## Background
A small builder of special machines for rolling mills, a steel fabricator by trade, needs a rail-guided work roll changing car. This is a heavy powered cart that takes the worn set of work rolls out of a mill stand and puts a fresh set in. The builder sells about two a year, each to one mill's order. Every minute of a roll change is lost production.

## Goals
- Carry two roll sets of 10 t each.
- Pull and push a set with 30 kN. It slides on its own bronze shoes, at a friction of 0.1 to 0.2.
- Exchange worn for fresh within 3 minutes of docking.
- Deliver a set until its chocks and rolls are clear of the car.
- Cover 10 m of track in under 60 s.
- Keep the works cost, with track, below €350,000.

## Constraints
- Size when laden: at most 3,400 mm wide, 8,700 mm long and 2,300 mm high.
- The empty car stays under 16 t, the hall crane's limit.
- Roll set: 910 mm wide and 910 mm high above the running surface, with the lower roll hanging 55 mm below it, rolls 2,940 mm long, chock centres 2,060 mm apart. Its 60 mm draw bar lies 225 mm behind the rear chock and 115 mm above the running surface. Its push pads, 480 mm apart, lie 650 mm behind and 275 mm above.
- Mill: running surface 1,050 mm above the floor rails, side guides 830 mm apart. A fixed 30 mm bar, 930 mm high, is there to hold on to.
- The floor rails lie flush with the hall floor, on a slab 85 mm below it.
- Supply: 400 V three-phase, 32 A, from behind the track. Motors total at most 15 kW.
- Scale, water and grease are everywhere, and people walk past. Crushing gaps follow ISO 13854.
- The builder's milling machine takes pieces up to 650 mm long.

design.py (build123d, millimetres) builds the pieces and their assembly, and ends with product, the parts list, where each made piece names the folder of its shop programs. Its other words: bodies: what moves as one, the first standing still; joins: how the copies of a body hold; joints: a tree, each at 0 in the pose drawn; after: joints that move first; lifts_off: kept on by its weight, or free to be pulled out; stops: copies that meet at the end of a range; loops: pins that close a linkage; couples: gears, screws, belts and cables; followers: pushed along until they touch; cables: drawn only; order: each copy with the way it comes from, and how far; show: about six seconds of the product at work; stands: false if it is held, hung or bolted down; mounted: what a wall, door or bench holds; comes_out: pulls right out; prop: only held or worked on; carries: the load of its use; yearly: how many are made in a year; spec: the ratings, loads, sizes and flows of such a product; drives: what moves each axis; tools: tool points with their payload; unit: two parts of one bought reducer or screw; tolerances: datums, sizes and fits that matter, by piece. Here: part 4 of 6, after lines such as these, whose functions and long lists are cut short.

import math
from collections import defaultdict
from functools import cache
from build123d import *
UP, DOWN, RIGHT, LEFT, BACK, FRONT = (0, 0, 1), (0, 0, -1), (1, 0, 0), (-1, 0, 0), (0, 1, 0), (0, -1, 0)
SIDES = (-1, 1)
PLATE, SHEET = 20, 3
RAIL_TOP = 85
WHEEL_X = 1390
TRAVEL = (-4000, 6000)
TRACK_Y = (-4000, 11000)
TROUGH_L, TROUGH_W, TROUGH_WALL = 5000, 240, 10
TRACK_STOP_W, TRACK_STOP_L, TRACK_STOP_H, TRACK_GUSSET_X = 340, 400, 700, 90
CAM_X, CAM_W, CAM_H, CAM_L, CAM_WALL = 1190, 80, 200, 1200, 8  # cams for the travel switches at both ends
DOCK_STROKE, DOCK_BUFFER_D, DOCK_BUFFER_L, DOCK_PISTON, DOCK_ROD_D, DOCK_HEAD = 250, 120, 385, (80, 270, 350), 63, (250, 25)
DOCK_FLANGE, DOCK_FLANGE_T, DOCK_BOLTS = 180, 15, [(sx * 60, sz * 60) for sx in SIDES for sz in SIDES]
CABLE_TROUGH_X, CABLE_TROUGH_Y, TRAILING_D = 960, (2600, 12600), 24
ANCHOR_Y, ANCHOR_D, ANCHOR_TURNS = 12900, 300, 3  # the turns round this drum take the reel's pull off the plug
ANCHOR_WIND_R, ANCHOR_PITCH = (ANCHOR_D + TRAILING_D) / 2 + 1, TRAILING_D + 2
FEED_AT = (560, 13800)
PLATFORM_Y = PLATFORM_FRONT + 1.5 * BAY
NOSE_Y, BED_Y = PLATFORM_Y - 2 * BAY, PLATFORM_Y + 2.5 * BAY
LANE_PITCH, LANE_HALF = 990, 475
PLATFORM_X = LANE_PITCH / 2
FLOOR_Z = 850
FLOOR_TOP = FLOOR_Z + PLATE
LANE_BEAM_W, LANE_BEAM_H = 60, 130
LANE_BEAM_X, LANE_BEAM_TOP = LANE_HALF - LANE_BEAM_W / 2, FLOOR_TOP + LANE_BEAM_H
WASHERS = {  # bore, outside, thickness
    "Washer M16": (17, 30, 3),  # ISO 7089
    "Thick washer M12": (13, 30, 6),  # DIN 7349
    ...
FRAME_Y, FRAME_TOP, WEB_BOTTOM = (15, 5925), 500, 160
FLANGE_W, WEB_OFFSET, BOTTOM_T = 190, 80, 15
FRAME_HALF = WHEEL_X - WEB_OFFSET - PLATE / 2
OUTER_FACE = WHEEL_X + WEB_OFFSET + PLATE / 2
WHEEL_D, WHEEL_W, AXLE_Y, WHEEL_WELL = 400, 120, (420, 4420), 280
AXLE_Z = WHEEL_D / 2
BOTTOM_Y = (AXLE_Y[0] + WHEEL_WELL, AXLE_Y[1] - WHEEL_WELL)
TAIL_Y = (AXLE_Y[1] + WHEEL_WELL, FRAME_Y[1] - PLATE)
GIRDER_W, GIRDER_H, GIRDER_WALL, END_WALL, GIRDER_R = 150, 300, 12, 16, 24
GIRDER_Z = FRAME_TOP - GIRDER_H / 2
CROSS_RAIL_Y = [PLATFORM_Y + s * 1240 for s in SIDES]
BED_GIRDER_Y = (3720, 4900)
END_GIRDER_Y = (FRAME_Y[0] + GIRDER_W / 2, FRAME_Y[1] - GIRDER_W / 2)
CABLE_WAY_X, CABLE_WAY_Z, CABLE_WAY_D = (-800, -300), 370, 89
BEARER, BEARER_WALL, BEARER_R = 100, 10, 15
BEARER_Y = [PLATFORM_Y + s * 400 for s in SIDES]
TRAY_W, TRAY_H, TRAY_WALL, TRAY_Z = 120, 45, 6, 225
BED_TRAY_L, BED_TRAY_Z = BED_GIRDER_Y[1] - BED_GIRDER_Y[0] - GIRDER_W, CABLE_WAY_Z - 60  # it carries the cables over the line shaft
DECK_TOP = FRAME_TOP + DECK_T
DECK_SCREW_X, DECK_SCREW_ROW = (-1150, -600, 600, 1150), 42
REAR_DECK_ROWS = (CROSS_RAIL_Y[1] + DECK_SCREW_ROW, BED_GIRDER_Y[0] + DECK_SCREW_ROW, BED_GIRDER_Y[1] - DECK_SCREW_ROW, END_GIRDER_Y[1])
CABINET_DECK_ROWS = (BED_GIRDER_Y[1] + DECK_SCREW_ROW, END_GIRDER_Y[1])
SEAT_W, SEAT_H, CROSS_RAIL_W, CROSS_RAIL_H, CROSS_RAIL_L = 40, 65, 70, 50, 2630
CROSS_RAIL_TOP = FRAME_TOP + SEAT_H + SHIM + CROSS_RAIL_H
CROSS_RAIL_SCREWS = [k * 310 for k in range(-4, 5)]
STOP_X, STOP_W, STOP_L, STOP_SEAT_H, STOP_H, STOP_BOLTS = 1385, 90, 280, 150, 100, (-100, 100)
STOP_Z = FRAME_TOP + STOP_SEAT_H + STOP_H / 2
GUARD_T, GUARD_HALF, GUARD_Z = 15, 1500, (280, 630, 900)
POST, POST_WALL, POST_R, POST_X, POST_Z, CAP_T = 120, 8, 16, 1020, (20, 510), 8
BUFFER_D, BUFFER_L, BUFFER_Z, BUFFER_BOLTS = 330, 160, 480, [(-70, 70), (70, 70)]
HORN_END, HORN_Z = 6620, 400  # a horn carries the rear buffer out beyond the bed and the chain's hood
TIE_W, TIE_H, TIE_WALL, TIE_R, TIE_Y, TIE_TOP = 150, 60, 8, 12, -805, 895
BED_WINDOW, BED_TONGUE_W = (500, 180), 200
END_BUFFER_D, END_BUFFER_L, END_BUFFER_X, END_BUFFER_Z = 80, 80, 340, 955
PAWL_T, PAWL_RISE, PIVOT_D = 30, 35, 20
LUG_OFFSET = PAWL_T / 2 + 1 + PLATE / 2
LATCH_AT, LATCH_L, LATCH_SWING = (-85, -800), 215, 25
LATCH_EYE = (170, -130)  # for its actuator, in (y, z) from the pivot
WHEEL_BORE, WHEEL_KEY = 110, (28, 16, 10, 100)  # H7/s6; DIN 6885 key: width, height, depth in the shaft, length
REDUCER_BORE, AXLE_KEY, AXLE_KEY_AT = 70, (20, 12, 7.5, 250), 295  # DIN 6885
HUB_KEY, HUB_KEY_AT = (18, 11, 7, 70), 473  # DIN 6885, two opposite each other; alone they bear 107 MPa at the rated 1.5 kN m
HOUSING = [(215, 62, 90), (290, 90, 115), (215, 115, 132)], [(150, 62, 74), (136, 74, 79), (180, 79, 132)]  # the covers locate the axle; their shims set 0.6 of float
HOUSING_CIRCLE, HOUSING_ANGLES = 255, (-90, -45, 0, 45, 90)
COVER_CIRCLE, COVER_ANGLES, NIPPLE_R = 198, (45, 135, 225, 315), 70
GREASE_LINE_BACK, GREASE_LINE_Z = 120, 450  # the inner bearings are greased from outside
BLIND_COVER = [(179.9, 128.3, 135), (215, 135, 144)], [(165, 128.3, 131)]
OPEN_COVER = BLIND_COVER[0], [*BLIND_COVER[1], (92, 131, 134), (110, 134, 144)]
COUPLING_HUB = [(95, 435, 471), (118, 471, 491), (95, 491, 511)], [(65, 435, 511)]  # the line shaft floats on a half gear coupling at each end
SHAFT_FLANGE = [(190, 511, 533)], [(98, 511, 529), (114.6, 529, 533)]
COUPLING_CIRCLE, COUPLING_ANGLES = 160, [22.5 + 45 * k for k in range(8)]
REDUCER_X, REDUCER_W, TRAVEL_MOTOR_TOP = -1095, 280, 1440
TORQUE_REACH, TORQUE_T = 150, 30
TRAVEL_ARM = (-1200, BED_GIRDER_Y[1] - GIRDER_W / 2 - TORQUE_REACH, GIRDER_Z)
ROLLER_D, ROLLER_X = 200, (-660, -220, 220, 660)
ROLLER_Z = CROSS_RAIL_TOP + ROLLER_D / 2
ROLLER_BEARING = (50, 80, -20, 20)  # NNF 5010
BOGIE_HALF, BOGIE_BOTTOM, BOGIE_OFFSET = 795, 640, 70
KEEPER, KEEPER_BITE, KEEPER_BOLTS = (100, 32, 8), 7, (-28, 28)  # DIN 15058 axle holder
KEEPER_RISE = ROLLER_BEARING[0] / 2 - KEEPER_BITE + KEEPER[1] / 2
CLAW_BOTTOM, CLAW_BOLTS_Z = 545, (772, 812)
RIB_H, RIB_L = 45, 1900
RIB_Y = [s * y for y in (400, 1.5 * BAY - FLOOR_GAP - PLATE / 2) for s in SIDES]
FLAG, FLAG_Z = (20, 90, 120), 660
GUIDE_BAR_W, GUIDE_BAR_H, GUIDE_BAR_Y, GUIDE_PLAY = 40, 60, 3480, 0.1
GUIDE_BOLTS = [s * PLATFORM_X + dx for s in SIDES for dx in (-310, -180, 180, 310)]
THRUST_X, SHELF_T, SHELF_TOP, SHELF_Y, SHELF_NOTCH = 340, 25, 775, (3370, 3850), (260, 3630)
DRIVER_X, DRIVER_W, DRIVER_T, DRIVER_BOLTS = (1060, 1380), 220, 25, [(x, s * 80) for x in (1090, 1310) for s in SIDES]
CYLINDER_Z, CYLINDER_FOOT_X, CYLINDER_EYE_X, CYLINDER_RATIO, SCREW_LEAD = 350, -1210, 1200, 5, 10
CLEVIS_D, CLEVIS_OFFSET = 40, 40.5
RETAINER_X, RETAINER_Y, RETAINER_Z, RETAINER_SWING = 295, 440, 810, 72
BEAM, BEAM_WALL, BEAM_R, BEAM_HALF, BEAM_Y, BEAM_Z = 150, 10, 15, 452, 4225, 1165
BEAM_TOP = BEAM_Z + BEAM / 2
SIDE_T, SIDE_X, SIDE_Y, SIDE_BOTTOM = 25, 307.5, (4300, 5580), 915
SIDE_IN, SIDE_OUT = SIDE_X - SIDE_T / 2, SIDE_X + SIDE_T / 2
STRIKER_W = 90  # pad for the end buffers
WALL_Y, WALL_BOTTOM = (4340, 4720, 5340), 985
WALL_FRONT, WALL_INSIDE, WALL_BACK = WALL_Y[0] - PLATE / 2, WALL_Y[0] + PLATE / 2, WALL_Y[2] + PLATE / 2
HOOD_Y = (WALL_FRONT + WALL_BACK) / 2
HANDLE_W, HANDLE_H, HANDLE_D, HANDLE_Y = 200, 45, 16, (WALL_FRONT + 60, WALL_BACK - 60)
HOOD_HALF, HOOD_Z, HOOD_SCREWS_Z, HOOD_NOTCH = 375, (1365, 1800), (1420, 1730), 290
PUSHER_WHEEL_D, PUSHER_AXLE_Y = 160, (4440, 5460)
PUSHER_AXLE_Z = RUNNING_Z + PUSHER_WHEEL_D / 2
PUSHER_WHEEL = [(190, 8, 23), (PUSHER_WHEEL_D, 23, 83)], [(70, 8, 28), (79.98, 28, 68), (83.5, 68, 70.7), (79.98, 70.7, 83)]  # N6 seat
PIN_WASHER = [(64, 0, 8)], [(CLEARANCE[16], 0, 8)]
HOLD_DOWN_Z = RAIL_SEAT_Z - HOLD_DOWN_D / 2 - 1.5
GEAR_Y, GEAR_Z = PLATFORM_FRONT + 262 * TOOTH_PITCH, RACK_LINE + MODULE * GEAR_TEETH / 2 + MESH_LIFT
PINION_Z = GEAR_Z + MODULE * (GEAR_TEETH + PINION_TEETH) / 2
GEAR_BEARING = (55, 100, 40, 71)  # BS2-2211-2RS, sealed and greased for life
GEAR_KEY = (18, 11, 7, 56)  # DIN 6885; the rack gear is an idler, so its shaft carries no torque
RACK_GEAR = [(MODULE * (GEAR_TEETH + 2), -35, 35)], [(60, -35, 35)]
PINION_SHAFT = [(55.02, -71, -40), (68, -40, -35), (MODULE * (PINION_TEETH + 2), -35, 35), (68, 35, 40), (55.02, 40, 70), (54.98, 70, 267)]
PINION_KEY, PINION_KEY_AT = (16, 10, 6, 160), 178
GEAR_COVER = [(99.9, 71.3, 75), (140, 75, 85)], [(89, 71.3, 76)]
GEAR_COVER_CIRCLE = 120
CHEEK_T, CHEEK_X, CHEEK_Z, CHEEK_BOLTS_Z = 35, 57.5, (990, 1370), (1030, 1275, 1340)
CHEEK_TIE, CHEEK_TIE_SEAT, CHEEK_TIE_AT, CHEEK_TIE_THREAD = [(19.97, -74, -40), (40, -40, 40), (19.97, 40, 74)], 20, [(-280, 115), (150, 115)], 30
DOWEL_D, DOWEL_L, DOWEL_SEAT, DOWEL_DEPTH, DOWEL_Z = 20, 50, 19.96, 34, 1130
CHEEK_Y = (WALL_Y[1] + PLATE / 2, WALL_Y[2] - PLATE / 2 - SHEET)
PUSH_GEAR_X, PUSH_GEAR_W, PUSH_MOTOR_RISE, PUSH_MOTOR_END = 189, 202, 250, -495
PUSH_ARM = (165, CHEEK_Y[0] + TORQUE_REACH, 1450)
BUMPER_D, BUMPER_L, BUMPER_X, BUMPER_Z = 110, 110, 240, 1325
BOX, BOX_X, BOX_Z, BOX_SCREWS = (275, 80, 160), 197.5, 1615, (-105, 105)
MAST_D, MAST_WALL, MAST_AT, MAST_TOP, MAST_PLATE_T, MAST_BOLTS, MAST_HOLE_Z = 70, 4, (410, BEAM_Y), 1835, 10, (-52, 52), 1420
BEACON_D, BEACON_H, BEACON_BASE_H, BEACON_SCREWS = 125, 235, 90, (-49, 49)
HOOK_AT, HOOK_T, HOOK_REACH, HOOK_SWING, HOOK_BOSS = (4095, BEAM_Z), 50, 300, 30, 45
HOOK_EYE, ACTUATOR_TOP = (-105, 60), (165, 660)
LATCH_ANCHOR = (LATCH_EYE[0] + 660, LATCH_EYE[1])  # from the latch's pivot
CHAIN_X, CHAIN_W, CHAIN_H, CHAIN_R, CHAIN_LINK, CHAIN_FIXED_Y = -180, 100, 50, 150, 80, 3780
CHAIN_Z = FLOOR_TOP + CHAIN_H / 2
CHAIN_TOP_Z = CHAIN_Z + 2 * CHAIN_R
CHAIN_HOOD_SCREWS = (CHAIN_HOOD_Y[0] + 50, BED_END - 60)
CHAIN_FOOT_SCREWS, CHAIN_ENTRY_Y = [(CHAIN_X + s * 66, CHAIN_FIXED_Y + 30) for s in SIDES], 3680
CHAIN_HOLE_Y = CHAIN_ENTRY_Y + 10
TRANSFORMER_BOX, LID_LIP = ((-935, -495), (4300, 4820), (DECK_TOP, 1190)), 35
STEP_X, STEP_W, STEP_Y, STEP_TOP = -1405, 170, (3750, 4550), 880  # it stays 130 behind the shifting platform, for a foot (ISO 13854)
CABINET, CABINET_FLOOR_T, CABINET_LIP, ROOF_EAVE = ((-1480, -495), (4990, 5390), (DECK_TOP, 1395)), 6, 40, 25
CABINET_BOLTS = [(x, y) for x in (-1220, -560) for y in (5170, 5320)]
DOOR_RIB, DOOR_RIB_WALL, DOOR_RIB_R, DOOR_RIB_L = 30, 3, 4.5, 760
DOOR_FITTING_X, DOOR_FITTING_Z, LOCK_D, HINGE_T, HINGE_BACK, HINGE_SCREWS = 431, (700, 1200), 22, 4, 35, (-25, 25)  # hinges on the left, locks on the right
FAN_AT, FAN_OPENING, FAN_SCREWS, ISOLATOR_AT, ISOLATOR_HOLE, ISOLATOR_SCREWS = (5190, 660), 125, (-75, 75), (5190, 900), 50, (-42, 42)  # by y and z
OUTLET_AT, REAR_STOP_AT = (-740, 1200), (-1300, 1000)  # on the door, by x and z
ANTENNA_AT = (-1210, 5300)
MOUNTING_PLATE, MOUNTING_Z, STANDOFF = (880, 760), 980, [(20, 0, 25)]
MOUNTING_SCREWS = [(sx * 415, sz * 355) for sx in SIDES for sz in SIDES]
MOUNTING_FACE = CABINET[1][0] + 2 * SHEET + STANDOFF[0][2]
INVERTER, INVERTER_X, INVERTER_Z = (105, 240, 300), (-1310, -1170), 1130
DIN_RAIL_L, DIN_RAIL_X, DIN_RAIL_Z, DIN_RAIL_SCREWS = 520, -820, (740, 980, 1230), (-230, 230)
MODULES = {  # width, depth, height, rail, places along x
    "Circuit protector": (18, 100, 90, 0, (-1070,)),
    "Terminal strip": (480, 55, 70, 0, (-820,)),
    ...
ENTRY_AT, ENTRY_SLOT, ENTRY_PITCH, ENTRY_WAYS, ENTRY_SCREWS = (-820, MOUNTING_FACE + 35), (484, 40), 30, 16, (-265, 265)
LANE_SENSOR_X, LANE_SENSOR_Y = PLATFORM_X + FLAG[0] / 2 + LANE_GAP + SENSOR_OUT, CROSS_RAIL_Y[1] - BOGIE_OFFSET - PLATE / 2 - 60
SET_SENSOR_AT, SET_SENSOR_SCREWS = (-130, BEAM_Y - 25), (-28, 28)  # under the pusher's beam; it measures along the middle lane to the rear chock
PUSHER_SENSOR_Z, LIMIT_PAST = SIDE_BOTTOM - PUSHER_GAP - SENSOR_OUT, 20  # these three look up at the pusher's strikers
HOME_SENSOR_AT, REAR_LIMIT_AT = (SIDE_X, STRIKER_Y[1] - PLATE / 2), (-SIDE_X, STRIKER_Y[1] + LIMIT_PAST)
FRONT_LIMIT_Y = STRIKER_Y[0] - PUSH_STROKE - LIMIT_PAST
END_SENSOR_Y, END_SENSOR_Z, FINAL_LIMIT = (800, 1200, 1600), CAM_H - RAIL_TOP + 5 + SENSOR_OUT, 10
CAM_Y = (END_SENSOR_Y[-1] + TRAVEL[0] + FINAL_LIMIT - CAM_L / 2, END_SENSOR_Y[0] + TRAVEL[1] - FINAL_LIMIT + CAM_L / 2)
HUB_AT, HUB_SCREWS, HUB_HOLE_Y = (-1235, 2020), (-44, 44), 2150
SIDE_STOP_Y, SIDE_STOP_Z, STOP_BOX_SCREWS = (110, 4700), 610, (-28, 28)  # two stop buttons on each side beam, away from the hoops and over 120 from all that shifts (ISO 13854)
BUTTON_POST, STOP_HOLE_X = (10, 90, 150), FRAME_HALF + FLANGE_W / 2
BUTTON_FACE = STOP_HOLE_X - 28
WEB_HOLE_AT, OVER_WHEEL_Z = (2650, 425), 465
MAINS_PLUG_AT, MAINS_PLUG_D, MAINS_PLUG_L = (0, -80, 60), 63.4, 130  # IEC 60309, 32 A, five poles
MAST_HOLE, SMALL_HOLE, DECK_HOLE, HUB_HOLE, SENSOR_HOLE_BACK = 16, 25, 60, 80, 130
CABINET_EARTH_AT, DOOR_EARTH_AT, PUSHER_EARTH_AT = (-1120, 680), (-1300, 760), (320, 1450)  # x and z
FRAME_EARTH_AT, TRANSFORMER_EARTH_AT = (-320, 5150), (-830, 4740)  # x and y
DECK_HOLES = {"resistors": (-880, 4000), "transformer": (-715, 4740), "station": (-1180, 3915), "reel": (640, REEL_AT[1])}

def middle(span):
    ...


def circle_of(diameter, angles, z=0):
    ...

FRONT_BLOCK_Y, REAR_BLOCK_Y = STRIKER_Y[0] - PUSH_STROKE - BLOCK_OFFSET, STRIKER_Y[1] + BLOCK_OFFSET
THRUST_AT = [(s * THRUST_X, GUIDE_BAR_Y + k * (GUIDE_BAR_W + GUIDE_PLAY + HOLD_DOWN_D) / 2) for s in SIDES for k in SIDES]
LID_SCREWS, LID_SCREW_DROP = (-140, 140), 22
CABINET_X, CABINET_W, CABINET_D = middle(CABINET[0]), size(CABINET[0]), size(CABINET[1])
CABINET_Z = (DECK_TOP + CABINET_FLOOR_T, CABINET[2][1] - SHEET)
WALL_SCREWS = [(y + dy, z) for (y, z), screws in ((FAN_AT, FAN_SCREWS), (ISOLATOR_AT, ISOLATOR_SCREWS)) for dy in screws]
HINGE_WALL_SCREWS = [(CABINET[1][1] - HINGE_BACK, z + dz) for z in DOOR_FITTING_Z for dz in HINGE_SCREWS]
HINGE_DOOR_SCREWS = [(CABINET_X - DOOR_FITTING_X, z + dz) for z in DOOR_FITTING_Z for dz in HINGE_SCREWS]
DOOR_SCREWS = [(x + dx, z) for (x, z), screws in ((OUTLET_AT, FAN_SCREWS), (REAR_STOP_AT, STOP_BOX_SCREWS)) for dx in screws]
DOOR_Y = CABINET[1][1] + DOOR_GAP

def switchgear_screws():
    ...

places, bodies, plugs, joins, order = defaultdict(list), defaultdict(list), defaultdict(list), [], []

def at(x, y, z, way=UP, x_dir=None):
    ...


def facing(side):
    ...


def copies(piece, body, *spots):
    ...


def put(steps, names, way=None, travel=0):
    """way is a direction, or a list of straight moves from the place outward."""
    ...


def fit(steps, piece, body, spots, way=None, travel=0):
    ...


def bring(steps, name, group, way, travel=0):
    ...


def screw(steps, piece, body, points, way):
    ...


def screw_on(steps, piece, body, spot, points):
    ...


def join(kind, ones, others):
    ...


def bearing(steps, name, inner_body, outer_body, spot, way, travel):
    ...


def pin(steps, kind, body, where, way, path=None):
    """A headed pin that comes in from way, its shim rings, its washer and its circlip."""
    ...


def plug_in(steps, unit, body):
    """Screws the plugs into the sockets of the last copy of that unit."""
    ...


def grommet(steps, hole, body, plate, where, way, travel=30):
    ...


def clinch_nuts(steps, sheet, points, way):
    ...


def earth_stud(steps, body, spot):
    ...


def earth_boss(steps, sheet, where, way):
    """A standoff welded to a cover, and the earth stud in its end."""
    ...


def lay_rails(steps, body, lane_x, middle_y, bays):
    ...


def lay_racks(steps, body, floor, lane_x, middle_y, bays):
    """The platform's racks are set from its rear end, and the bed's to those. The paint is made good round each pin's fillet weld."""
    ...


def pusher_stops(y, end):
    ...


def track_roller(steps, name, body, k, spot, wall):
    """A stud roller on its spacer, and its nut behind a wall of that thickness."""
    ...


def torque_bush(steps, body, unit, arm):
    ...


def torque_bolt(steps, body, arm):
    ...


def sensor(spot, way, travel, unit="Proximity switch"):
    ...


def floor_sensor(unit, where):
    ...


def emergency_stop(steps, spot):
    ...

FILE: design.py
def lay_track():
    mounted = []
    for s in SIDES:
        troughs = [name for y in range(*TRACK_Y, TROUGH_L) for name in fit(order, "Rail trough", "track", [at(s * WHEEL_X, y + TROUGH_L / 2, -RAIL_TOP, UP, BACK)], UP, 100)]
        join("weld", troughs, fit(order, "Floor rail", "track", [at(s * WHEEL_X, middle(TRACK_Y), 0)], UP, 100))
        mounted += troughs
    stop_faces = (FRAME_Y[0] - GUARD_T - BUFFER_L + TRAVEL[0] - DOCK_HEAD[1] - DOCK_BUFFER_L, HORN_END + BUFFER_L + TRAVEL[1])
    for end, y in zip(SIDES, stop_faces):
        steps, spot = [], at(0, y, -RAIL_TOP, UP, facing(end))
        base = fit(steps, "Track stop base", "track", [spot])
        face = fit(steps, "Track stop face", "track", [spot * Pos(0, 0, PLATE)], UP, 50)
        gussets = fit(steps, "Track stop gusset", "track", [spot * Pos(s * TRACK_GUSSET_X, PLATE, PLATE) for s in SIDES], UP, 750)
        join("weld", base, face + gussets)
        join("weld", face, gussets)
        bring(order, "front track stop" if end < 0 else "rear track stop", steps, UP, 100)
        mounted += base
    spot = at(0, stop_faces[0], BUFFER_Z, BACK, RIGHT)
    put(order, copies("Dock buffer", "track", spot) + copies("Dock buffer rod", "dock buffer", spot), BACK, 50)
    for x, z in DOCK_BOLTS:
        fit(order, "Thread lock bolt M16x35", "track", [at(x, stop_faces[0] + DOCK_FLANGE_T, BUFFER_Z + z, BACK)], [[0, 40, 0], [4 * x, 0, 0]])
    mounted += fit(order, "Limit cam", "track", [at(CAM_X - CAM_W / 2, y, CAM_H / 2 - RAIL_TOP, RIGHT, BACK) for y in CAM_Y], UP, 250)
    for y in range(*CABLE_TROUGH_Y, TROUGH_L):
        mounted += fit(order, "Rail trough", "track", [at(CABLE_TROUGH_X, y + TROUGH_L / 2, -RAIL_TOP, UP, BACK)], UP, 100)
    mounted += fit(order, "Anchor drum", "track", [at(CABLE_TROUGH_X - ANCHOR_WIND_R, ANCHOR_Y, -RAIL_TOP)], UP, 200)
    return mounted + fit(order, "Feed box", "track", [at(*FEED_AT, -RAIL_TOP)], UP, 200)


def connect_supply():
    spot = places["Feed box"][0] * Plane(MAINS_PLUG_AT, z_dir=FRONT).location
    join("press", ["Feed box-1"], fit(order, "Mains plug", "track", [spot], FRONT, 60))
    plugs["Feed box"].append(Plane(spot).offset(MAINS_PLUG_L))


def side_beam(s):
    steps, x = [], s * (FRAME_HALF + FLANGE_W / 2)
    top = fit(steps, "Top flange", "car", [at(x, middle(FRAME_Y), FRAME_TOP - PLATE / 2)])
    inner = fit(steps, "Inner web", "car", [at(s * (WHEEL_X - WEB_OFFSET), 0, 0)], DOWN, 50)
    webs = inner + fit(steps, "Outer web", "car", [at(s * (WHEEL_X + WEB_OFFSET), 0, 0)], DOWN, 350)
    bottom = fit(steps, "Bottom flange", "car", [at(x, middle(BOTTOM_Y), WEB_BOTTOM - BOTTOM_T / 2)], DOWN, 50)
    bottom += fit(steps, "Tail flange", "car", [at(x, middle(TAIL_Y), WEB_BOTTOM - BOTTOM_T / 2)], DOWN, 50)
    ends = [name for end, y in zip(SIDES, FRAME_Y) for name in fit(steps, "Beam end plate", "car", [at(s * WHEEL_X, y - end * PLATE / 2, 0, UP, facing(s))], (0, end, 0), 50)]
    join("weld", webs, top + bottom + ends)
    join("weld", top, ends)
    return steps, top, inner


LATCH_PIVOT = (*LATCH_AT, TIE_TOP + PAWL_RISE)
LATCH_EYE_AT, LATCH_ANCHOR_AT = [(LATCH_AT[0], LATCH_AT[1] + y, LATCH_PIVOT[2] + z) for y, z in (LATCH_EYE, LATCH_ANCHOR)]


def weld_frame(steps):
    """MAG fillet welds. The webs of a beam are welded on two mandrels through their jaws, which keep the wheels square."""
    ends = fit(steps, "End girder", "car", [at(0, y, GIRDER_Z, UP, facing(-end)) for end, y in zip(SIDES, END_GIRDER_Y)])
    girders = fit(steps, "Cross girder", "car", [at(0, y, GIRDER_Z) for y in (*CROSS_RAIL_Y, *BED_GIRDER_Y)], UP, 350)
    bearers = fit(steps, "Deck bearer", "car", [at(0, y, FRAME_TOP - BEARER / 2) for y in BEARER_Y], UP, 150)
    for s in SIDES:
        beam, top, web = side_beam(s)
        bring(steps, "left beam" if s < 0 else "right beam", beam, facing(s), 50)
        join("weld", web, ends + girders + bearers)
        join("weld", top, fit(steps, "Stop seat", "car", [at(s * STOP_X, y, FRAME_TOP + STOP_SEAT_H / 2, UP, facing(s)) for y in CROSS_RAIL_Y], UP, 50))
        join("weld", top, fit(steps, "Button post", "car", [at(s * BUTTON_FACE, y, FRAME_TOP, UP, facing(s)) for y in SIDE_STOP_Y], UP, 50))
        if s < 0:
            join("weld", web, fit(steps, "Cylinder lug", "car", [at(CYLINDER_FOOT_X, PLATFORM_Y + k * CLEVIS_OFFSET, CYLINDER_Z) for k in SIDES], UP, 300))
            legs = fit(steps, "Step leg", "car", [at(STEP_X, y - end * 1.5 * CAP_T, FRAME_TOP) for end, y in zip(SIDES, STEP_Y)], UP, 50)
            legs += fit(steps, "Step web", "car", [at(STEP_X, middle(STEP_Y), (FRAME_TOP + STEP_TOP - CAP_T) / 2)], UP, 400)
            join("weld", top + fit(steps, "Step tread", "car", [at(STEP_X, middle(STEP_Y), STEP_TOP - CAP_T)], UP, 50), legs)
    horn = fit(steps, "Buffer horn", "car", [at(0, FRAME_Y[1], HORN_Z, UP, BACK)], BACK, 50)
    join("weld", horn, ends[1:] + fit(steps, "Buffer seat", "car", [at(0, HORN_END, HORN_Z, BACK, LEFT)], BACK, 50))
    join("weld", girders[:2], fit(steps, "Cable tray", "car", [at(CABLE_WAY_X[1], PLATFORM_Y, TRAY_Z, UP, BACK)], DOWN, 150))
    join("weld", girders[2:], fit(steps, "Bed tray", "car", [at(CABLE_WAY_X[1], middle(BED_GIRDER_Y), BED_TRAY_Z, UP, BACK)], UP, 200))
    join("weld", ends[:1], fit(steps, "Latch lug", "car", [at(LATCH_AT[0] + s * LUG_OFFSET, *LATCH_ANCHOR_AT[1:]) for s in SIDES], UP, 100))
    join("weld", girders[3:], fit(steps, "Torque bracket", "car", [at(TRAVEL_ARM[0], TRAVEL_ARM[1] + TORQUE_REACH, TRAVEL_ARM[2], UP, LEFT)], UP, 300))
    for girder, y in zip(girders, CROSS_RAIL_Y):
        join("weld", [girder], fit(steps, "Rail seat", "car", [at(0, y, FRAME_TOP + SEAT_H / 2)], UP, 200))
    cheeks = fit(steps, "Nose cheek", "car", [at(s * LANE_BEAM_X, 0, 0) for s in SIDES], UP, 400)
    tie = fit(steps, "Nose tie", "car", [at(0, TIE_Y, TIE_TOP - TIE_H / 2)], UP, 200)
    join("weld", cheeks, ends[:1] + girders[:1] + tie)
    join("weld", tie, fit(steps, "Pawl lug", "car", [at(LATCH_AT[0] + s * LUG_OFFSET, LATCH_AT[1], TIE_TOP + PAWL_RISE, UP, BACK) for s in SIDES], UP, 150))
    for s, cheek in zip(SIDES, cheeks):
        join("weld", [cheek], fit(steps, "Retainer cam", "car", [at(0, RETAINER_Y, 0, UP, facing(s))], UP, 250))
    webs = fit(steps, "Bed web", "car", [at(s * LANE_BEAM_X, BED_Y, (FRAME_TOP + FLOOR_Z) / 2) for s in SIDES], UP, 520)
    join("weld", webs, fit(steps, "Guide shelf", "car", [at(0, 0, SHELF_TOP - SHELF_T)], UP, 150))
    floor = fit(steps, "Bed floor", "car", [at(0, BED_Y, FLOOR_Z)], UP, 200)
    join("weld", webs, girders[2:] + ends[1:] + floor)
    join("weld", floor, fit(steps, "Bed beam", "car", [at(s * LANE_BEAM_X, BED_Y, FLOOR_TOP + LANE_BEAM_H / 2) for s in SIDES], UP, 150))


def wheel_unit(frame, s, y, body):
    """Wheel, stub axle and two bearing housings; it is lifted into the jaws of the webs."""
    steps, driven, name = [], body == "drive axle", f"{'rear' if y > AXLE_Y[0] else 'front'} {'left' if s < 0 else 'right'}"
    inward, outward = at(s * WHEEL_X, y, AXLE_Z, facing(-s)), at(s * WHEEL_X, y, AXLE_Z, facing(s))
    axle = fit(steps, "Drive axle" if driven else "Idle axle", body, [inward])
    if driven:
        fit(steps, "Wheel key", body, [inward * Pos(WHEEL_BORE / 2 - WHEEL_KEY[2], 0, 0)], UP, 40)
    join("press", axle, fit(steps, "Guide wheel" if s < 0 else "Crane wheel", body, [inward], facing(s), 200))
    fit(steps, "Wheel spacer", body, [outward], facing(s), 80)
    for spot, side in ((outward, s), (inward, -s)):
        through, group = driven and side != s, []
        travel = 470 if through else 90
        housing = fit(group, "Bearing housing", "car", [spot])
        # The lip faces the wheel: it keeps scale out and lets spent grease pass
        join("press", housing, fit(group, "Wheel seal", "car", [spot * Pos(0, 0, HOUSING[1][0][2]) * Rot(180, 0, 0)], facing(-side), 30))
        bring(steps, f"{name} {'outer' if side == s else 'inner'} housing", group, facing(side), travel)
        inner, _ = bearing(steps, "Wheel bearing", body, "car", spot, facing(side), travel)
        join("press", axle, inner)
        fit(steps, "Cover shim", "car", [spot * Pos(0, 0, HOUSING[0][-1][2])], facing(side), travel)
        cover = fit(steps, "Open cover" if through else "Blind cover", "car", [spot], facing(side), travel)
        face = BLIND_COVER[0][-1][2]
        if through:
            join("press", cover, fit(steps, "Cover seal", "car", [spot * Pos(0, 0, OPEN_COVER[1][-1][1])], facing(side), travel))
        screw_on(steps, "Thread lock bolt M8x25", "car", spot, circle_of(COVER_CIRCLE, COVER_ANGLES, face))
        fit(steps, "Grease nipple" if side == s else "Grease elbow", "car", [spot * Pos(NIPPLE_R, 0, face)], facing(side), 20)
    bring(frame, name + " wheel", steps, DOWN, 320)
    for spot in (outward, inward):
        screw_on(frame, "Thread lock bolt M16x45", "car", spot, circle_of(HOUSING_CIRCLE, HOUSING_ANGLES, HOUSING[0][1][2]))
    fit(frame, "Line nipple", "car", [at(s * OUTER_FACE, y - GREASE_LINE_BACK, GREASE_LINE_Z, facing(s))], facing(s), 40)
    return axle, inward


def fit_running_gear(steps):
    for s, body in zip(SIDES, ("left wheel", "right wheel")):
        wheel_unit(steps, s, AXLE_Y[0], body)
    shaft, flange_spots = [], []
    tube = fit(shaft, "Line shaft", "drive axle", [at(0, AXLE_Y[1], AXLE_Z, RIGHT)])
    for s in SIDES:
        axle, spot = wheel_unit(steps, s, AXLE_Y[1], "drive axle")
        if s < 0:
            fit(steps, "Axle key", "drive axle", [spot * Pos(REDUCER_BORE / 2 - AXLE_KEY[2], 0, AXLE_KEY_AT)], UP, 40)
            unit = copies("Travel gearmotor", "car", at(REDUCER_X, AXLE_Y[1], AXLE_Z)) + copies("Travel output", "drive axle", at(REDUCER_X, AXLE_Y[1], AXLE_Z, RIGHT))
            put(steps, unit, [[380, 0, 0], [0, 0, 1000]])
            torque_bush(steps, "car", unit, TRAVEL_ARM)
            torque_bolt(steps, "car", TRAVEL_ARM)
        for turn, way in ((0, UP), (180, DOWN)):
            fit(steps, "Hub key", "drive axle", [spot * Rot(0, 0, turn) * Pos(COUPLING_HUB[1][0][0] / 2 - HUB_KEY[2], 0, HUB_KEY_AT)], way, 40)
        hub = copies("Coupling hub", "drive axle", spot)
        put(steps, hub + copies("Coupling sleeve", "drive axle", spot), [[-s * 95, 0, 0], [0, 0, -300]])
        join("press", axle, hub)
        join("weld", tube, fit(shaft, "Shaft flange", "drive axle", [spot], facing(s), 20))
        flange_spots.append(spot)
    bring(steps, "line shaft", shaft, DOWN, 320)
    for spot in flange_spots:
        for seat in circle_of(COUPLING_CIRCLE, COUPLING_ANGLES, SHAFT_FLANGE[0][0][2]):
            screw_on(steps, "Thread lock bolt M12x40", "drive axle", spot, [seat])


def left_deck():
    steps, (xs, ys, zs) = [], TRANSFORMER_BOX
    deck = fit(steps, "Left deck", "car", [at(0, 0, FRAME_TOP)])
    shells = [name for s in SIDES for name in fit(steps, "Transformer shell", "car", [at(middle(xs), middle(ys), DECK_TOP, UP, facing(s))], UP, 1000)]
    for s, y, shell in zip(SIDES, ys, shells):
        clinch_nuts(steps, shell, [(middle(xs) + x, y - s * SHEET, zs[1] - LID_SCREW_DROP) for x in LID_SCREWS], (0, -s, 0))
    join("weld", shells[:1], shells[1:])
    join("weld", shells, deck)
    return steps


def fit_decks():
    foot = (CYLINDER_FOOT_X, PLATFORM_Y, CYLINDER_Z)
    cylinder = copies("Shift cylinder", "car", at(*foot)) + copies("Ball screw", "ball screw", at(*foot, RIGHT)) + copies("Shift rod", "platform", at(CYLINDER_EYE_X, PLATFORM_Y, CYLINDER_Z))
    put(order, cylinder, UP, 800)
    pin(order, "Clevis pin", "car", foot, FRONT, [[0, -135, 0], [0, 0, 800]])
    plug_in(order, "Shift cylinder", "car")
    driver = []
    plate = fit(driver, "Driver plate", "platform", [at(0, PLATFORM_Y, FLOOR_Z - DRIVER_T)])
    join("weld", plate, fit(driver, "Platform lug", "platform", [at(CYLINDER_EYE_X, PLATFORM_Y + s * CLEVIS_OFFSET, CYLINDER_Z) for s in SIDES], DOWN, 50))
    bring(order, "driver", driver, UP, 300)
    pin(order, "Clevis pin", "platform", (CYLINDER_EYE_X, PLATFORM_Y, CYLINDER_Z), FRONT, [[0, -200, 0], [0, 0, 800]])
    for y in END_SENSOR_Y:
        sensor(at(FRAME_HALF, y, END_SENSOR_Z, LEFT, FRONT), UP, 500, "Limit switch")
    sensor(at(LANE_BEAM_W - LANE_HALF, FRONT_LIMIT_Y, PUSHER_SENSOR_Z, RIGHT, FRONT), UP, 300, "Limit switch")
    for k, where in enumerate(THRUST_AT, 1):
        track_roller(order, "Thrust", "car", k, at(*where, SHELF_TOP), SHELF_T)
    for k, y in enumerate((*CROSS_RAIL_Y, *BED_GIRDER_Y), 1):
        for x in CABLE_WAY_X[y != BED_GIRDER_Y[1]:]:
            grommet(order, CABLE_WAY_D, "car", f"Cross girder-{k}", (x, y + GIRDER_W / 2, CABLE_WAY_Z), BACK, 160)
    for k, s in enumerate(SIDES, 1):
        for where in (WEB_HOLE_AT, *[(y - GREASE_LINE_BACK, GREASE_LINE_Z) for y in AXLE_Y]):
            grommet(order, SMALL_HOLE, "car", f"Inner web-{k}", (s * FRAME_HALF, *where), facing(-s))
        for y in SIDE_STOP_Y:
            grommet(order, SMALL_HOLE, "car", f"Top flange-{k}", (s * STOP_HOLE_X, y, FRAME_TOP), UP)
    for s, deck in zip(SIDES, ("Front deck", "Middle deck")):
        fit(order, deck, "car", [at(0, PLATFORM_Y, FRAME_TOP)], [[0, 0, 100], [0, s * 60, 0], [0, 0, 900]])
    fit(order, "Deck hatch", "car", [at(0, PLATFORM_Y, FRAME_TOP)], UP, 1000)
    fit(order, "Cabinet deck", "car", [at(0, 0, FRAME_TOP)], UP, 1000)
    bring(order, "left deck", left_deck(), UP, 1000)
    fit(order, "Right deck", "car", [at(0, 0, FRAME_TOP)], UP, 1000)
    for x, y in DECK_HOLES.values():
        grommet(order, DECK_HOLE, "car", "Left deck-1" if x < 0 else "Right deck-1", (x, y, DECK_TOP), UP)
    for s in SIDES:
        grommet(order, SMALL_HOLE, "car", "Middle deck-1", (s * (LANE_SENSOR_X + SENSOR_HOLE_BACK), LANE_SENSOR_Y, DECK_TOP), UP)
    grommet(order, HUB_HOLE, "car", "Deck hatch-1", (HUB_AT[0], HUB_HOLE_Y, DECK_TOP), UP)
    grommet(order, HUB_HOLE, "car", "Bed floor-1", (CHAIN_X, CHAIN_HOLE_Y, FLOOR_TOP), UP)
    earth_stud(order, "car", at(*FRAME_EARTH_AT, FLOOR_Z, DOWN))
    plug_in(order, "Travel gearmotor", "car")
    rows = (CROSS_RAIL_Y[0] + DECK_SCREW_ROW, *BEARER_Y, CROSS_RAIL_Y[1] - DECK_SCREW_ROW, *REAR_DECK_ROWS)
    screw(order, "Thread lock screw M10x20", "car", [(x, y, DECK_TOP) for y in rows for x in DECK_SCREW_X] + [(x, CABINET_DECK_ROWS[0], DECK_TOP) for x in DECK_SCREW_X if x < 0], UP)
    fit(order, "Cross rail shim", "car", [at(x, y, FRAME_TOP + SEAT_H, UP, BACK) for y in CROSS_RAIL_Y for x in CROSS_RAIL_SCREWS], UP, 900)
    fit(order, "Cross rail", "car", [at(0, y, CROSS_RAIL_TOP - CROSS_RAIL_H / 2) for y in CROSS_RAIL_Y], UP, 900)
    screw(order, "Countersunk screw M12x80", "car", [(x, y, CROSS_RAIL_TOP) for y in CROSS_RAIL_Y for x in CROSS_RAIL_SCREWS], UP)
    fit(order, "Stop block", "car", [at(s * STOP_X, y, STOP_Z) for s in SIDES for y in CROSS_RAIL_Y], UP, 300)
    screw(order, "Bolt M16x130", "car", [(s * STOP_X, y + dy, STOP_Z + STOP_H / 2) for s in SIDES for y in CROSS_RAIL_Y for dy in STOP_BOLTS], UP)
    for s in SIDES:
        sensor(at(s * LANE_SENSOR_X, LANE_SENSOR_Y, DECK_TOP, UP, (0, -s, 0)), UP, 200)
    floor_sensor("Proximity switch", HOME_SENSOR_AT)
    floor_sensor("Limit switch", REAR_LIMIT_AT)
    fit(order, "Sensor hub", "car", [at(*HUB_AT, DECK_TOP)], UP, 100)
    screw(order, "Nylon patch screw M6x12", "car", [(HUB_AT[0] + dx, HUB_AT[1], DECK_TOP + 5) for dx in HUB_SCREWS], UP)
    plug_in(order, "Sensor hub", "car")


ROLLER_AT = [(PLATFORM_X + x, y, ROLLER_Z) for y in CROSS_RAIL_Y for x in ROLLER_X]
RETAINER_PIVOTS = [(PLATFORM_X + s * (PLATFORM_X + RETAINER_X), RETAINER_Y, RETAINER_Z) for s in SIDES]
RETAINER_FOLDED = (RETAINER_SWING, 0)


def fit_platform():
    steps = []
    floor = fit(steps, "Platform floor", "platform", [at(PLATFORM_X, PLATFORM_Y, FLOOR_Z + PLATE / 2)])
    parts = fit(steps, "Lane beam", "platform", [at(lane + s * LANE_BEAM_X, PLATFORM_Y, FLOOR_TOP + LANE_BEAM_H / 2) for lane in (0, LANE_PITCH) for s in SIDES], UP, 50)
    parts += fit(steps, "Retainer lug", "platform", [at(x, y + s * CLEVIS_OFFSET, z) for x, y, z in RETAINER_PIVOTS for s in SIDES], DOWN, 50)
    parts += fit(steps, "Floor rib", "platform", [at(PLATFORM_X, PLATFORM_Y + y, FLOOR_Z - RIB_H / 2) for y in RIB_Y], DOWN, 50)
    bogies = fit(steps, "Bogie plate", "platform", [at(PLATFORM_X, y + s * BOGIE_OFFSET, ROLLER_Z) for y in CROSS_RAIL_Y for s in SIDES], DOWN, 60)
    join("weld", floor, parts + bogies)
    join("weld", bogies[2:3], fit(steps, "Sensor flag", "platform", [at(PLATFORM_X, CROSS_RAIL_Y[1] - BOGIE_OFFSET - PLATE / 2 - FLAG[1] / 2, FLAG_Z)], DOWN, 450))
    for k, (x, y, z) in enumerate(ROLLER_AT, 1):
        group, body, spot = [], f"roller {k}", at(x, y, z, BACK)
        roller = fit(group, "Shift roller", body, [spot])
        _, outer = bearing(group, "Roller bearing", "platform", body, spot, BACK, 90)
        join("press", roller, outer)
        join("snap", fit(group, "Circlip 80", body, [spot * Pos(0, 0, ROLLER_BEARING[3] + 0.05)], BACK, 50), roller)
        for way in (BACK, FRONT):
            fit(group, "Roller spacer", "platform", [at(x, y, z, way)], way, 50)
        bring(steps, body, group, DOWN, 250)
        fit(steps, "Roller pin", "platform", [spot], BACK, 190)
        seat = y + BOGIE_OFFSET + PLATE / 2
        fit(steps, "Keeper plate", "platform", [at(x, seat + KEEPER[2] / 2, z + KEEPER_RISE)], [[0, 0, 12], [0, 40, 0]])
        screw(steps, "Thread lock bolt M10x25", "platform", [(x + dx, seat + KEEPER[2], z + KEEPER_RISE) for dx in KEEPER_BOLTS], BACK)
    for k, (s, pivot, folded_by) in enumerate(zip(SIDES, RETAINER_PIVOTS, RETAINER_FOLDED), 1):
        lay_racks(steps, "platform", floor[0], (1 + s) * PLATFORM_X, PLATFORM_Y, 3)
        lay_rails(steps, "platform", (1 + s) * PLATFORM_X, PLATFORM_Y, 3)
        fit(steps, "Retainer", f"retainer {k}", [at(*pivot, UP, facing(-s)) * Rot(0, folded_by, 0)], DOWN, 330)
        pin(steps, "Clevis pin", "platform", pivot, FRONT)
    bring(order, "platform", steps, UP, 1200)
    screw(order, "Thread lock bolt M16x45", "platform", [(x, PLATFORM_Y + y, FLOOR_TOP) for x, y in DRIVER_BOLTS], UP)
    for s in SIDES:
        x = PLATFORM_X + s * (BOGIE_HALF + PLATE / 2)
        fit(order, "Rail claw", "platform", [at(x, y, 0) for y in CROSS_RAIL_Y], [[s * (CROSS_RAIL_L / 2 + PLATE / 2 + 2) - x, 0, 0], [0, 250, 0]])
        seats = [at(x + s * PLATE / 2, y + k * BOGIE_OFFSET, z, facing(s)) for y in CROSS_RAIL_Y for k in SIDES for z in CLAW_BOLTS_Z]
        fit(order, "Thread lock bolt M10x35", "platform", seats, facing(s), 260)
    fit(order, "Guide bar", "platform", [at(PLATFORM_X, GUIDE_BAR_Y, FLOOR_Z - GUIDE_BAR_H / 2)], RIGHT, RIB_L + 100)
    screw(order, "Thread lock bolt M16x45", "platform", [(PLATFORM_X + x, GUIDE_BAR_Y, FLOOR_TOP) for x in GUIDE_BOLTS], UP)


def set_shift_stop(s, y):
    """The screw's tip is the stop: it is set so that the lane rails line up, and locked."""
    fit(order, "Lock nut M24", "car", [at(s * (STOP_X + STOP_W / 2), y, STOP_Z, facing(s))], facing(s), 60)
    screw(order, "Bolt M24x150", "car", [(s * (PLATFORM_X + BOGIE_HALF + PLATE + 150), y, STOP_Z)], facing(s))


def gear_bearings(steps, shaft, body, z):
    """A sleeve presses each on by its inner ring, up to the shoulder, while the shaft's other end stands on the anvil."""
    for s, travel in ((1, 240), (-1, 40)):
        inner, _ = bearing(steps, "Gear bearing", body, "pusher", at(0, GEAR_Y, z, facing(s)), facing(s), travel)
        join("press", shaft, inner)


def gear_covers(steps, s):
    for z in (GEAR_Z, PINION_Z):
        spot = at(0, GEAR_Y, z, facing(s))
        through = s > 0 and z == PINION_Z
        fit(steps, "Pinion cover" if through else "Gear cover", "pusher", [spot], facing(s), 210 if through else 20)
        screw_on(steps, "Thread lock bolt M8x25", "pusher", spot, circle_of(GEAR_COVER_CIRCLE, COVER_ANGLES, GEAR_COVER[0][-1][2]))

def gear_unit(pusher):
    """Both shafts get their bearings first. The outer rings then slide into the cheeks' H7 seats, so no pressing force passes the rollers."""
    steps, spindle, wheel = [], [], []
    upper, lower = at(0, GEAR_Y, PINION_Z, RIGHT, UP), at(0, GEAR_Y, GEAR_Z, RIGHT, DOWN)
    gear_bearings(spindle, fit(spindle, "Pinion shaft", "pinion", [upper]), "pinion", PINION_Z)
    shaft = fit(wheel, "Gear shaft", "rack gear", [lower])
    fit(wheel, "Gear key", "rack gear", [lower * Pos(RACK_GEAR[1][0][0] / 2 - GEAR_KEY[2], 0, 0)], DOWN, 20)
    join("press", shaft, fit(wheel, "Rack gear", "rack gear", [lower], LEFT, 110))
    fit(wheel, "Gear spacer", "rack gear", [at(0, GEAR_Y, GEAR_Z, LEFT)], LEFT, 40)
    gear_bearings(wheel, shaft, "rack gear", GEAR_Z)
    fit(steps, "Gear cheek", "pusher", [at(-CHEEK_X, GEAR_Y, GEAR_Z, RIGHT, BACK)])
    gear_covers(steps, -1)
    ties = [(GEAR_Y + y, GEAR_Z + z) for y, z in CHEEK_TIE_AT]
    fit(steps, "Cheek tie", "pusher", [at(0, *where, RIGHT) for where in ties], RIGHT, 50)
    bring(steps, "pinion", spindle, RIGHT, 50)
    bring(steps, "rack gear", wheel, RIGHT, 350)
    fit(steps, "Gear cheek", "pusher", [at(CHEEK_X, GEAR_Y, GEAR_Z, RIGHT, BACK)], RIGHT, 250)
    for s in SIDES:
        face = CHEEK_X + CHEEK_T / 2
        fit(steps, "Thick washer M12", "pusher", [at(s * face, *where, facing(s)) for where in ties], facing(s), 10)
        screw(steps, "Thread lock bolt M12x30", "pusher", [(s * (face + WASHERS["Thick washer M12"][2]), *where) for where in ties], facing(s))
    gear_covers(steps, 1)
    fit(steps, "Pinion sleeve", "pinion", [upper], RIGHT, 210)
    fit(steps, "Pinion key", "pinion", [upper * Pos(GEAR_BEARING[0] / 2 - PINION_KEY[2], 0, PINION_KEY_AT)], UP, 20)
    unit = put(steps, copies("Push gearmotor", "pusher", at(PUSH_GEAR_X, GEAR_Y, PINION_Z)) + copies("Push output", "pinion", upper * Pos(0, 0, PUSH_GEAR_X)), RIGHT, 200)
    torque_bush(steps, "pusher", unit, PUSH_ARM)
    plug_in(steps, "Push gearmotor", "pusher")
    washer = upper * Pos(0, 0, PINION_SHAFT[-1][2] + 1)
    fit(steps, "Pin washer", "pinion", [washer], RIGHT, 40)
    screw_on(steps, "Thread lock bolt M16x30", "pinion", washer, [(0, 0, PIN_WASHER[0][0][2])])
    bring(pusher, "gear unit", steps, UP, 900)
    fit(pusher, "Cheek shim", "pusher", [at(s * CHEEK_X, CHEEK_Y[1], 0) for s in SIDES], UP, 900)
    for y, way in ((CHEEK_Y[0] - PLATE, FRONT), (WALL_BACK, BACK)):
        screw(pusher, "Thread lock bolt M16x45", "pusher", [(s * CHEEK_X, y, z) for s in SIDES for z in CHEEK_BOLTS_Z], way)
    for k, (y, way) in enumerate(((CHEEK_Y[0] - PLATE, FRONT), (WALL_BACK, BACK)), 1):
        for cheek, s in enumerate(SIDES, 1):
            join("press", [f"Rear wall-{k}", f"Gear cheek-{cheek}"], fit(pusher, "Cheek dowel", "pusher", [at(s * CHEEK_X, y, DOWEL_Z, (0, -way[1], 0))], [[0, way[1] * 100, 0], [0, 0, 900]]))
    torque_bolt(pusher, "pusher", PUSH_ARM)


PUSHER_CORNERS = [(s, y) for y in PUSHER_AXLE_Y for s in SIDES]
HOOK_PIVOT = (0, *HOOK_AT)
ROD_EYE, ACTUATOR_EYE = [(0, HOOK_AT[0] + y, HOOK_AT[1] + z) for y, z in (HOOK_EYE, ACTUATOR_TOP)]
ACTUATOR_WAY = tuple((Vector(ACTUATOR_EYE) - Vector(ROD_EYE)).normalized())


def fit_pusher():
    steps = []
    beam = fit(steps, "Pusher beam", "pusher", [at(0, BEAM_Y, BEAM_Z)])
    for s in SIDES:
        join("weld", beam, fit(steps, "Beam cap", "pusher", [at(s * (BEAM_HALF + CAP_T / 2), BEAM_Y, BEAM_Z)], facing(s), 20))
    sides = fit(steps, "Pusher side", "pusher", [at(s * SIDE_X, 0, 0) for s in SIDES], BACK, 50)
    front = fit(steps, "Front wall", "pusher", [at(0, WALL_Y[0], 0)], UP, 400)
    walls = fit(steps, "Rear wall", "pusher", [at(0, y, 0) for y in WALL_Y[1:]], UP, 300)
    join("weld", sides, beam + front + walls)
    for s, side in zip(SIDES, sides):
        for end, y in zip(SIDES, SIDE_Y):
            join("weld", [side], fit(steps, "Striker", "pusher", [at(s * (SIDE_IN + STRIKER_W / 2), y + end * PLATE / 2, END_BUFFER_Z)], (0, end, 0), 30))
    join("weld", beam, fit(steps, "Hook lug", "pusher", [at(s * CLEVIS_OFFSET, *HOOK_AT) for s in SIDES], FRONT, 50))
    join("weld", front, fit(steps, "Actuator lug", "pusher", [at(s * LUG_OFFSET, *ACTUATOR_EYE[1:]) for s in SIDES], FRONT, 50))
    join("weld", walls[:1], fit(steps, "Torque bracket", "pusher", [at(PUSH_ARM[0], CHEEK_Y[0], PUSH_ARM[2])], UP, 450))
    for k, (s, y) in enumerate(PUSHER_CORNERS, 1):
        group, body, spot = [], f"pusher wheel {k}", at(s * SIDE_OUT, y, PUSHER_AXLE_Z, facing(s))
        _, near, far = PUSHER_WHEEL[1][1]
        wheel = fit(group, "Pusher wheel", body, [spot])
        _, outer = bearing(group, "Roller bearing", "pusher", body, spot * Pos(0, 0, middle((near, far))), facing(s), 70)
        join("press", wheel, outer)
        join("snap", fit(group, "Circlip 80", body, [spot * Pos(0, 0, far + 0.05)], facing(s), 30), wheel)
        axle = fit(group, "Wheel pin", "pusher", [spot], facing(-s), 90)
        join("snap", fit(group, "Circlip 50", "pusher", [spot * Pos(0, 0, far + 0.05)], facing(s), 30), axle)
        bring(steps, body, group, facing(s), 60)
        washer = at(s * SIDE_IN, y, PUSHER_AXLE_Z, facing(-s))
        fit(steps, "Pin washer", "pusher", [washer], facing(-s), 30)
        screw_on(steps, "Thread lock bolt M16x30", "pusher", washer, [(0, 0, PIN_WASHER[0][0][2])])
        track_roller(steps, "Hold-down", "pusher", k, at(s * SIDE_OUT, y, HOLD_DOWN_Z, facing(s)), SIDE_T)
    fit(steps, "Pusher buffer", "pusher", [at(s * BUMPER_X, WALL_FRONT, BUMPER_Z, FRONT) for s in SIDES], FRONT, 300)
    screw(steps, "Thread lock bolt M16x45", "pusher", [(s * BUMPER_X, WALL_INSIDE, BUMPER_Z) for s in SIDES], BACK)
    fit(steps, "Terminal box", "pusher", [at(s * BOX_X, WALL_FRONT, BOX_Z, FRONT, RIGHT) for s in SIDES], FRONT, 300)
    screw(steps, "Thread lock bolt M8x30", "pusher", [(s * BOX_X + dx, WALL_INSIDE, BOX_Z) for s in SIDES for dx in BOX_SCREWS], BACK)
    for s in SIDES:
        grommet(steps, SMALL_HOLE, "pusher", front[0], (s * BOX_X, WALL_INSIDE, BOX_Z), BACK)
    for wall, y in zip(walls, WALL_Y[1:]):
        grommet(steps, HUB_HOLE, "pusher", wall, (CHAIN_X, y - PLATE / 2, CHAIN_TOP_Z), FRONT)
    earth_stud(steps, "pusher", at(PUSHER_EARTH_AT[0], WALL_INSIDE, PUSHER_EARTH_AT[1], BACK))
    spot = at(*SET_SENSOR_AT, BEAM_Z - BEAM / 2, DOWN)
    fit(steps, "Set sensor", "pusher", [spot], DOWN, 100)
    screw_on(steps, "Nylon patch screw M6x12", "pusher", spot, [(dx, 0, 5) for dx in SET_SENSOR_SCREWS])
    plug_in(steps, "Set sensor", "pusher")
    bring(order, "pusher", steps, BACK, 2500)
    pusher_stops(REAR_BLOCK_Y, 1)


def equip_pusher(steps):
    gear_unit(steps)
    group = []
    hook = fit(group, "Hook", "hook", [at(*HOOK_PIVOT, RIGHT, BACK)])
    for s in SIDES:
        join("press", hook, fit(group, "Hook bush", "hook", [at(*HOOK_PIVOT, facing(s))], facing(s), 40))
    bring(steps, "hook", group, FRONT, 120)
    pin(steps, "Clevis pin", "pusher", HOOK_PIVOT, LEFT)
    actuator = copies("Hook actuator", "actuator", at(*ACTUATOR_EYE, ACTUATOR_WAY)) + copies("Actuator rod", "actuator rod", at(*ROD_EYE, ACTUATOR_WAY))
    put(steps, actuator, (0, -ACTUATOR_WAY[2], ACTUATOR_WAY[1]), 300)
    pin(steps, "Pivot pin", "pusher", ACTUATOR_EYE, LEFT)
    pin(steps, "Pivot pin", "actuator rod", ROD_EYE, LEFT)
    plug_in(steps, "Hook actuator", "actuator")
    hood = []
    fit(hood, "Pusher hood", "pusher", [at(0, HOOD_Y, 0)])
    fit(hood, "Hood handle", "pusher", [at(0, y, HOOD_Z[1]) for y in HANDLE_Y], UP, 30)
    screw(hood, "Thread lock screw M8x16", "pusher", [(s * HANDLE_W / 2, y, HOOD_Z[1] - SHEET) for s in SIDES for y in HANDLE_Y], DOWN)
    bring(steps, "hood", hood, UP, 500)
    for s in SIDES:
        screw(steps, "Thread lock screw M8x16", "pusher", [(s * HOOD_HALF, y, z) for y in WALL_Y for z in HOOD_SCREWS_Z], facing(s))
    mast = []
    tube = fit(mast, "Beacon mast", "pusher", [at(*MAST_AT, BEAM_TOP + MAST_PLATE_T)])
    join("weld", tube, fit(mast, "Mast foot", "pusher", [at(*MAST_AT, BEAM_TOP)], DOWN, 20) + fit(mast, "Mast head", "pusher", [at(*MAST_AT, MAST_TOP - MAST_PLATE_T)], UP, 20))
    put(mast, copies("Beacon base", "pusher", at(*MAST_AT, MAST_TOP)) + copies("Beacon dome", "pusher", at(*MAST_AT, MAST_TOP + BEACON_BASE_H)), UP, 20)
    screw(mast, "Nylon patch screw M6x25", "pusher", [(MAST_AT[0] + dx, MAST_AT[1], MAST_TOP - MAST_PLATE_T) for dx in BEACON_SCREWS], DOWN)
    grommet(mast, MAST_HOLE, "pusher", tube[0], (MAST_AT[0] - MAST_D / 2, MAST_AT[1], MAST_HOLE_Z), LEFT)
    bring(steps, "beacon", mast, RIGHT, 150)
    screw(steps, "Thread lock bolt M10x20", "pusher", [(MAST_AT[0], MAST_AT[1] + dy, BEAM_TOP + MAST_PLATE_T) for dy in MAST_BOLTS], UP)
    put(order, copies("Energy chain", "car", at(CHAIN_X, CHAIN_FIXED_Y, CHAIN_Z)) + copies("Chain driver", "pusher", at(CHAIN_X, WALL_BACK, CHAIN_TOP_Z)), BACK, 2400)
    screw(order, "Thread lock screw M8x16", "car", [(x, y, FLOOR_TOP + 5) for x, y in CHAIN_FOOT_SCREWS], UP)
    screw(order, "Thread lock screw M8x16", "pusher", [(x, WALL_BACK + 5, CHAIN_TOP_Z) for x, _ in CHAIN_FOOT_SCREWS], BACK)
    cover = []
    roof = fit(cover, "Chain hood", "car", [at(CHAIN_X, 0, 0)])
    for s in SIDES:
        join("weld", roof, fit(cover, "Chain hood side", "car", [at(CHAIN_X + s * (BED_TONGUE_W + SHEET) / 2, 0, 0)], facing(s), 20))
    bring(order, "chain hood", cover, UP, 450)
    for s in SIDES:
        screw(order, "Thread lock screw M8x16", "car", [(CHAIN_X + s * (BED_TONGUE_W / 2 + SHEET), y, FLOOR_Z + PLATE / 2) for y in CHAIN_HOOD_SCREWS], facing(s))


def fit_cabinet():
    steps, floor_top, y0 = [], CABINET_Z[0], CABINET[1][0]
    shell = fit(steps, "Cabinet shell", "car", [at(CABINET_X, y0, 0)])
    clinch_nuts(steps, shell[0], [(CABINET[0][0] + SHEET, y, z) for y, z in WALL_SCREWS + HINGE_WALL_SCREWS], RIGHT)
    posts = [at(CABINET_X + x, y0 + SHEET, MOUNTING_Z + z, BACK) for x, z in MOUNTING_SCREWS] + [at(CABINET_EARTH_AT[0], y0 + SHEET, CABINET_EARTH_AT[1], BACK)]
    join("weld", shell, fit(steps, "Standoff", "car", posts, UP, 900))
    plates = fit(steps, "Cabinet floor", "car", [at(0, 0, DECK_TOP)], DOWN, 20) + fit(steps, "Cabinet roof", "car", [at(CABINET_X, middle(CABINET[1]), CABINET_Z[1])], UP, 20)
    join("weld", shell, plates)
    join("weld", shell + plates, fit(steps, "Door frame", "car", [at(CABINET_X, CABINET[1][1], middle(CABINET_Z))], BACK, 50))
    fit(steps, "Antenna", "car", [at(*ANTENNA_AT, CABINET[2][1])], UP, 30)
    fit(steps, "Lock nut M18", "car", [at(*ANTENNA_AT, CABINET_Z[1], DOWN)], DOWN, 30)
    fit(steps, "Cable entry", "car", [at(*ENTRY_AT, floor_top)], [[0, 0, 40], [0, 400, 0]])
    fit(steps, "Nylon patch screw M6x12", "car", [at(ENTRY_AT[0] + dx, ENTRY_AT[1], floor_top + 5) for dx in ENTRY_SCREWS], [[0, 0, 40], [0, 400, 0]])
    bring(order, "cabinet", steps, UP, 1000)
    screw(order, "Thread lock bolt M10x16", "car", [(x, y, floor_top) for x, y in CABINET_BOLTS], UP)
    panel = []
    ears, rail_ends = switchgear_screws()
    plate = fit(panel, "Mounting plate", "car", [at(CABINET_X, MOUNTING_FACE, MOUNTING_Z)])
    clinch_nuts(panel, plate[0], [(x, MOUNTING_FACE - SHEET, z) for x, z in ears + rail_ends], FRONT)
    fit(panel, "Inverter", "car", [at(x, MOUNTING_FACE, INVERTER_Z) for x in INVERTER_X], BACK, 50)
    screw(panel, "Nylon patch screw M6x12", "car", [(x, MOUNTING_FACE + 4, z) for x, z in ears], BACK)
    rails = fit(panel, "DIN rail", "car", [at(DIN_RAIL_X, MOUNTING_FACE, z) for z in DIN_RAIL_Z], BACK, 50)
    screw(panel, "Nylon patch screw M6x12", "car", [(x, MOUNTING_FACE + 1, z) for x, z in rail_ends], BACK)
    for name, (*_, row, xs) in MODULES.items():
        for x in xs:
            join("clamp", rails[row:row + 1], fit(panel, name, "car", [at(x, MOUNTING_FACE, DIN_RAIL_Z[row])], RIGHT, 800))
    bring(order, "switchgear", panel, BACK, 450)
    screw(order, "Thread lock screw M8x16", "car", [(CABINET_X + x, MOUNTING_FACE, MOUNTING_Z + z) for x, z in MOUNTING_SCREWS], BACK)
    earth_stud(order, "car", at(CABINET_EARTH_AT[0], MOUNTING_FACE, CABINET_EARTH_AT[1], BACK))
    for piece, where, screws in (("Filter fan", FAN_AT, FAN_SCREWS), ("Main switch", ISOLATOR_AT, ISOLATOR_SCREWS)):
        spot = at(CABINET[0][0], *where, LEFT, BACK)
        fit(order, piece, "car", [spot], LEFT, 100)
        screw_on(order, "Nylon patch screw M6x12", "car", spot, [(dy, 0, 5) for dy in screws])


def hang_door():
    steps, face, mid = [], DOOR_Y + SHEET, middle(CABINET_Z)
    door = fit(steps, "Cabinet door", "car", [at(0, DOOR_Y, 0)])
    clinch_nuts(steps, door[0], [(x, DOOR_Y, z) for x, z in DOOR_SCREWS + HINGE_DOOR_SCREWS], FRONT)
    join("weld", door, fit(steps, "Door rib", "car", [at(CABINET_X, DOOR_Y - DOOR_RIB / 2, mid + s * (DOOR_RIB_L - DOOR_RIB) / 2) for s in SIDES], FRONT, 50))
    join("weld", door, fit(steps, "Door rib", "car", [at(CABINET_X + s * (DOOR_RIB_L + DOOR_RIB) / 2, DOOR_Y - DOOR_RIB / 2, mid, RIGHT) for s in SIDES], FRONT, 50))
    earth_boss(steps, door, (DOOR_EARTH_AT[0], DOOR_Y, DOOR_EARTH_AT[1]), FRONT)
    join("glue", door, fit(steps, "Door gasket", "car", [at(CABINET_X, DOOR_Y, mid)], FRONT, 80))
    for z in DOOR_FITTING_Z:
        fit(steps, "Door lock", "car", [at(CABINET_X + DOOR_FITTING_X, face, z, BACK, RIGHT)], BACK, 30)
        fit(steps, "Lock tongue", "car", [at(CABINET_X + DOOR_FITTING_X, DOOR_Y, z, BACK, RIGHT)], FRONT, 50)
    outlet = at(OUTLET_AT[0], face, OUTLET_AT[1], BACK, RIGHT)
    fit(steps, "Outlet filter", "car", [outlet], BACK, 50)
    screw_on(steps, "Nylon patch screw M6x12", "car", outlet, [(dx, 0, 5) for dx in FAN_SCREWS])
    emergency_stop(steps, at(REAR_STOP_AT[0], face, REAR_STOP_AT[1], BACK, RIGHT))
    bring(order, "cabinet door", steps, [[-15, 0, 0], [0, 100, 0]])
    fit(order, "Door hinge", "car", [at(CABINET[0][0], face, z) for z in DOOR_FITTING_Z], LEFT, 120)
    screw(order, "Nylon patch screw M6x12", "car", [(CABINET[0][0] - HINGE_T, y, z) for y, z in HINGE_WALL_SCREWS], LEFT)
    screw(order, "Nylon patch screw M6x12", "car", [(x, face + HINGE_T, z) for x, z in HINGE_DOOR_SCREWS], BACK)
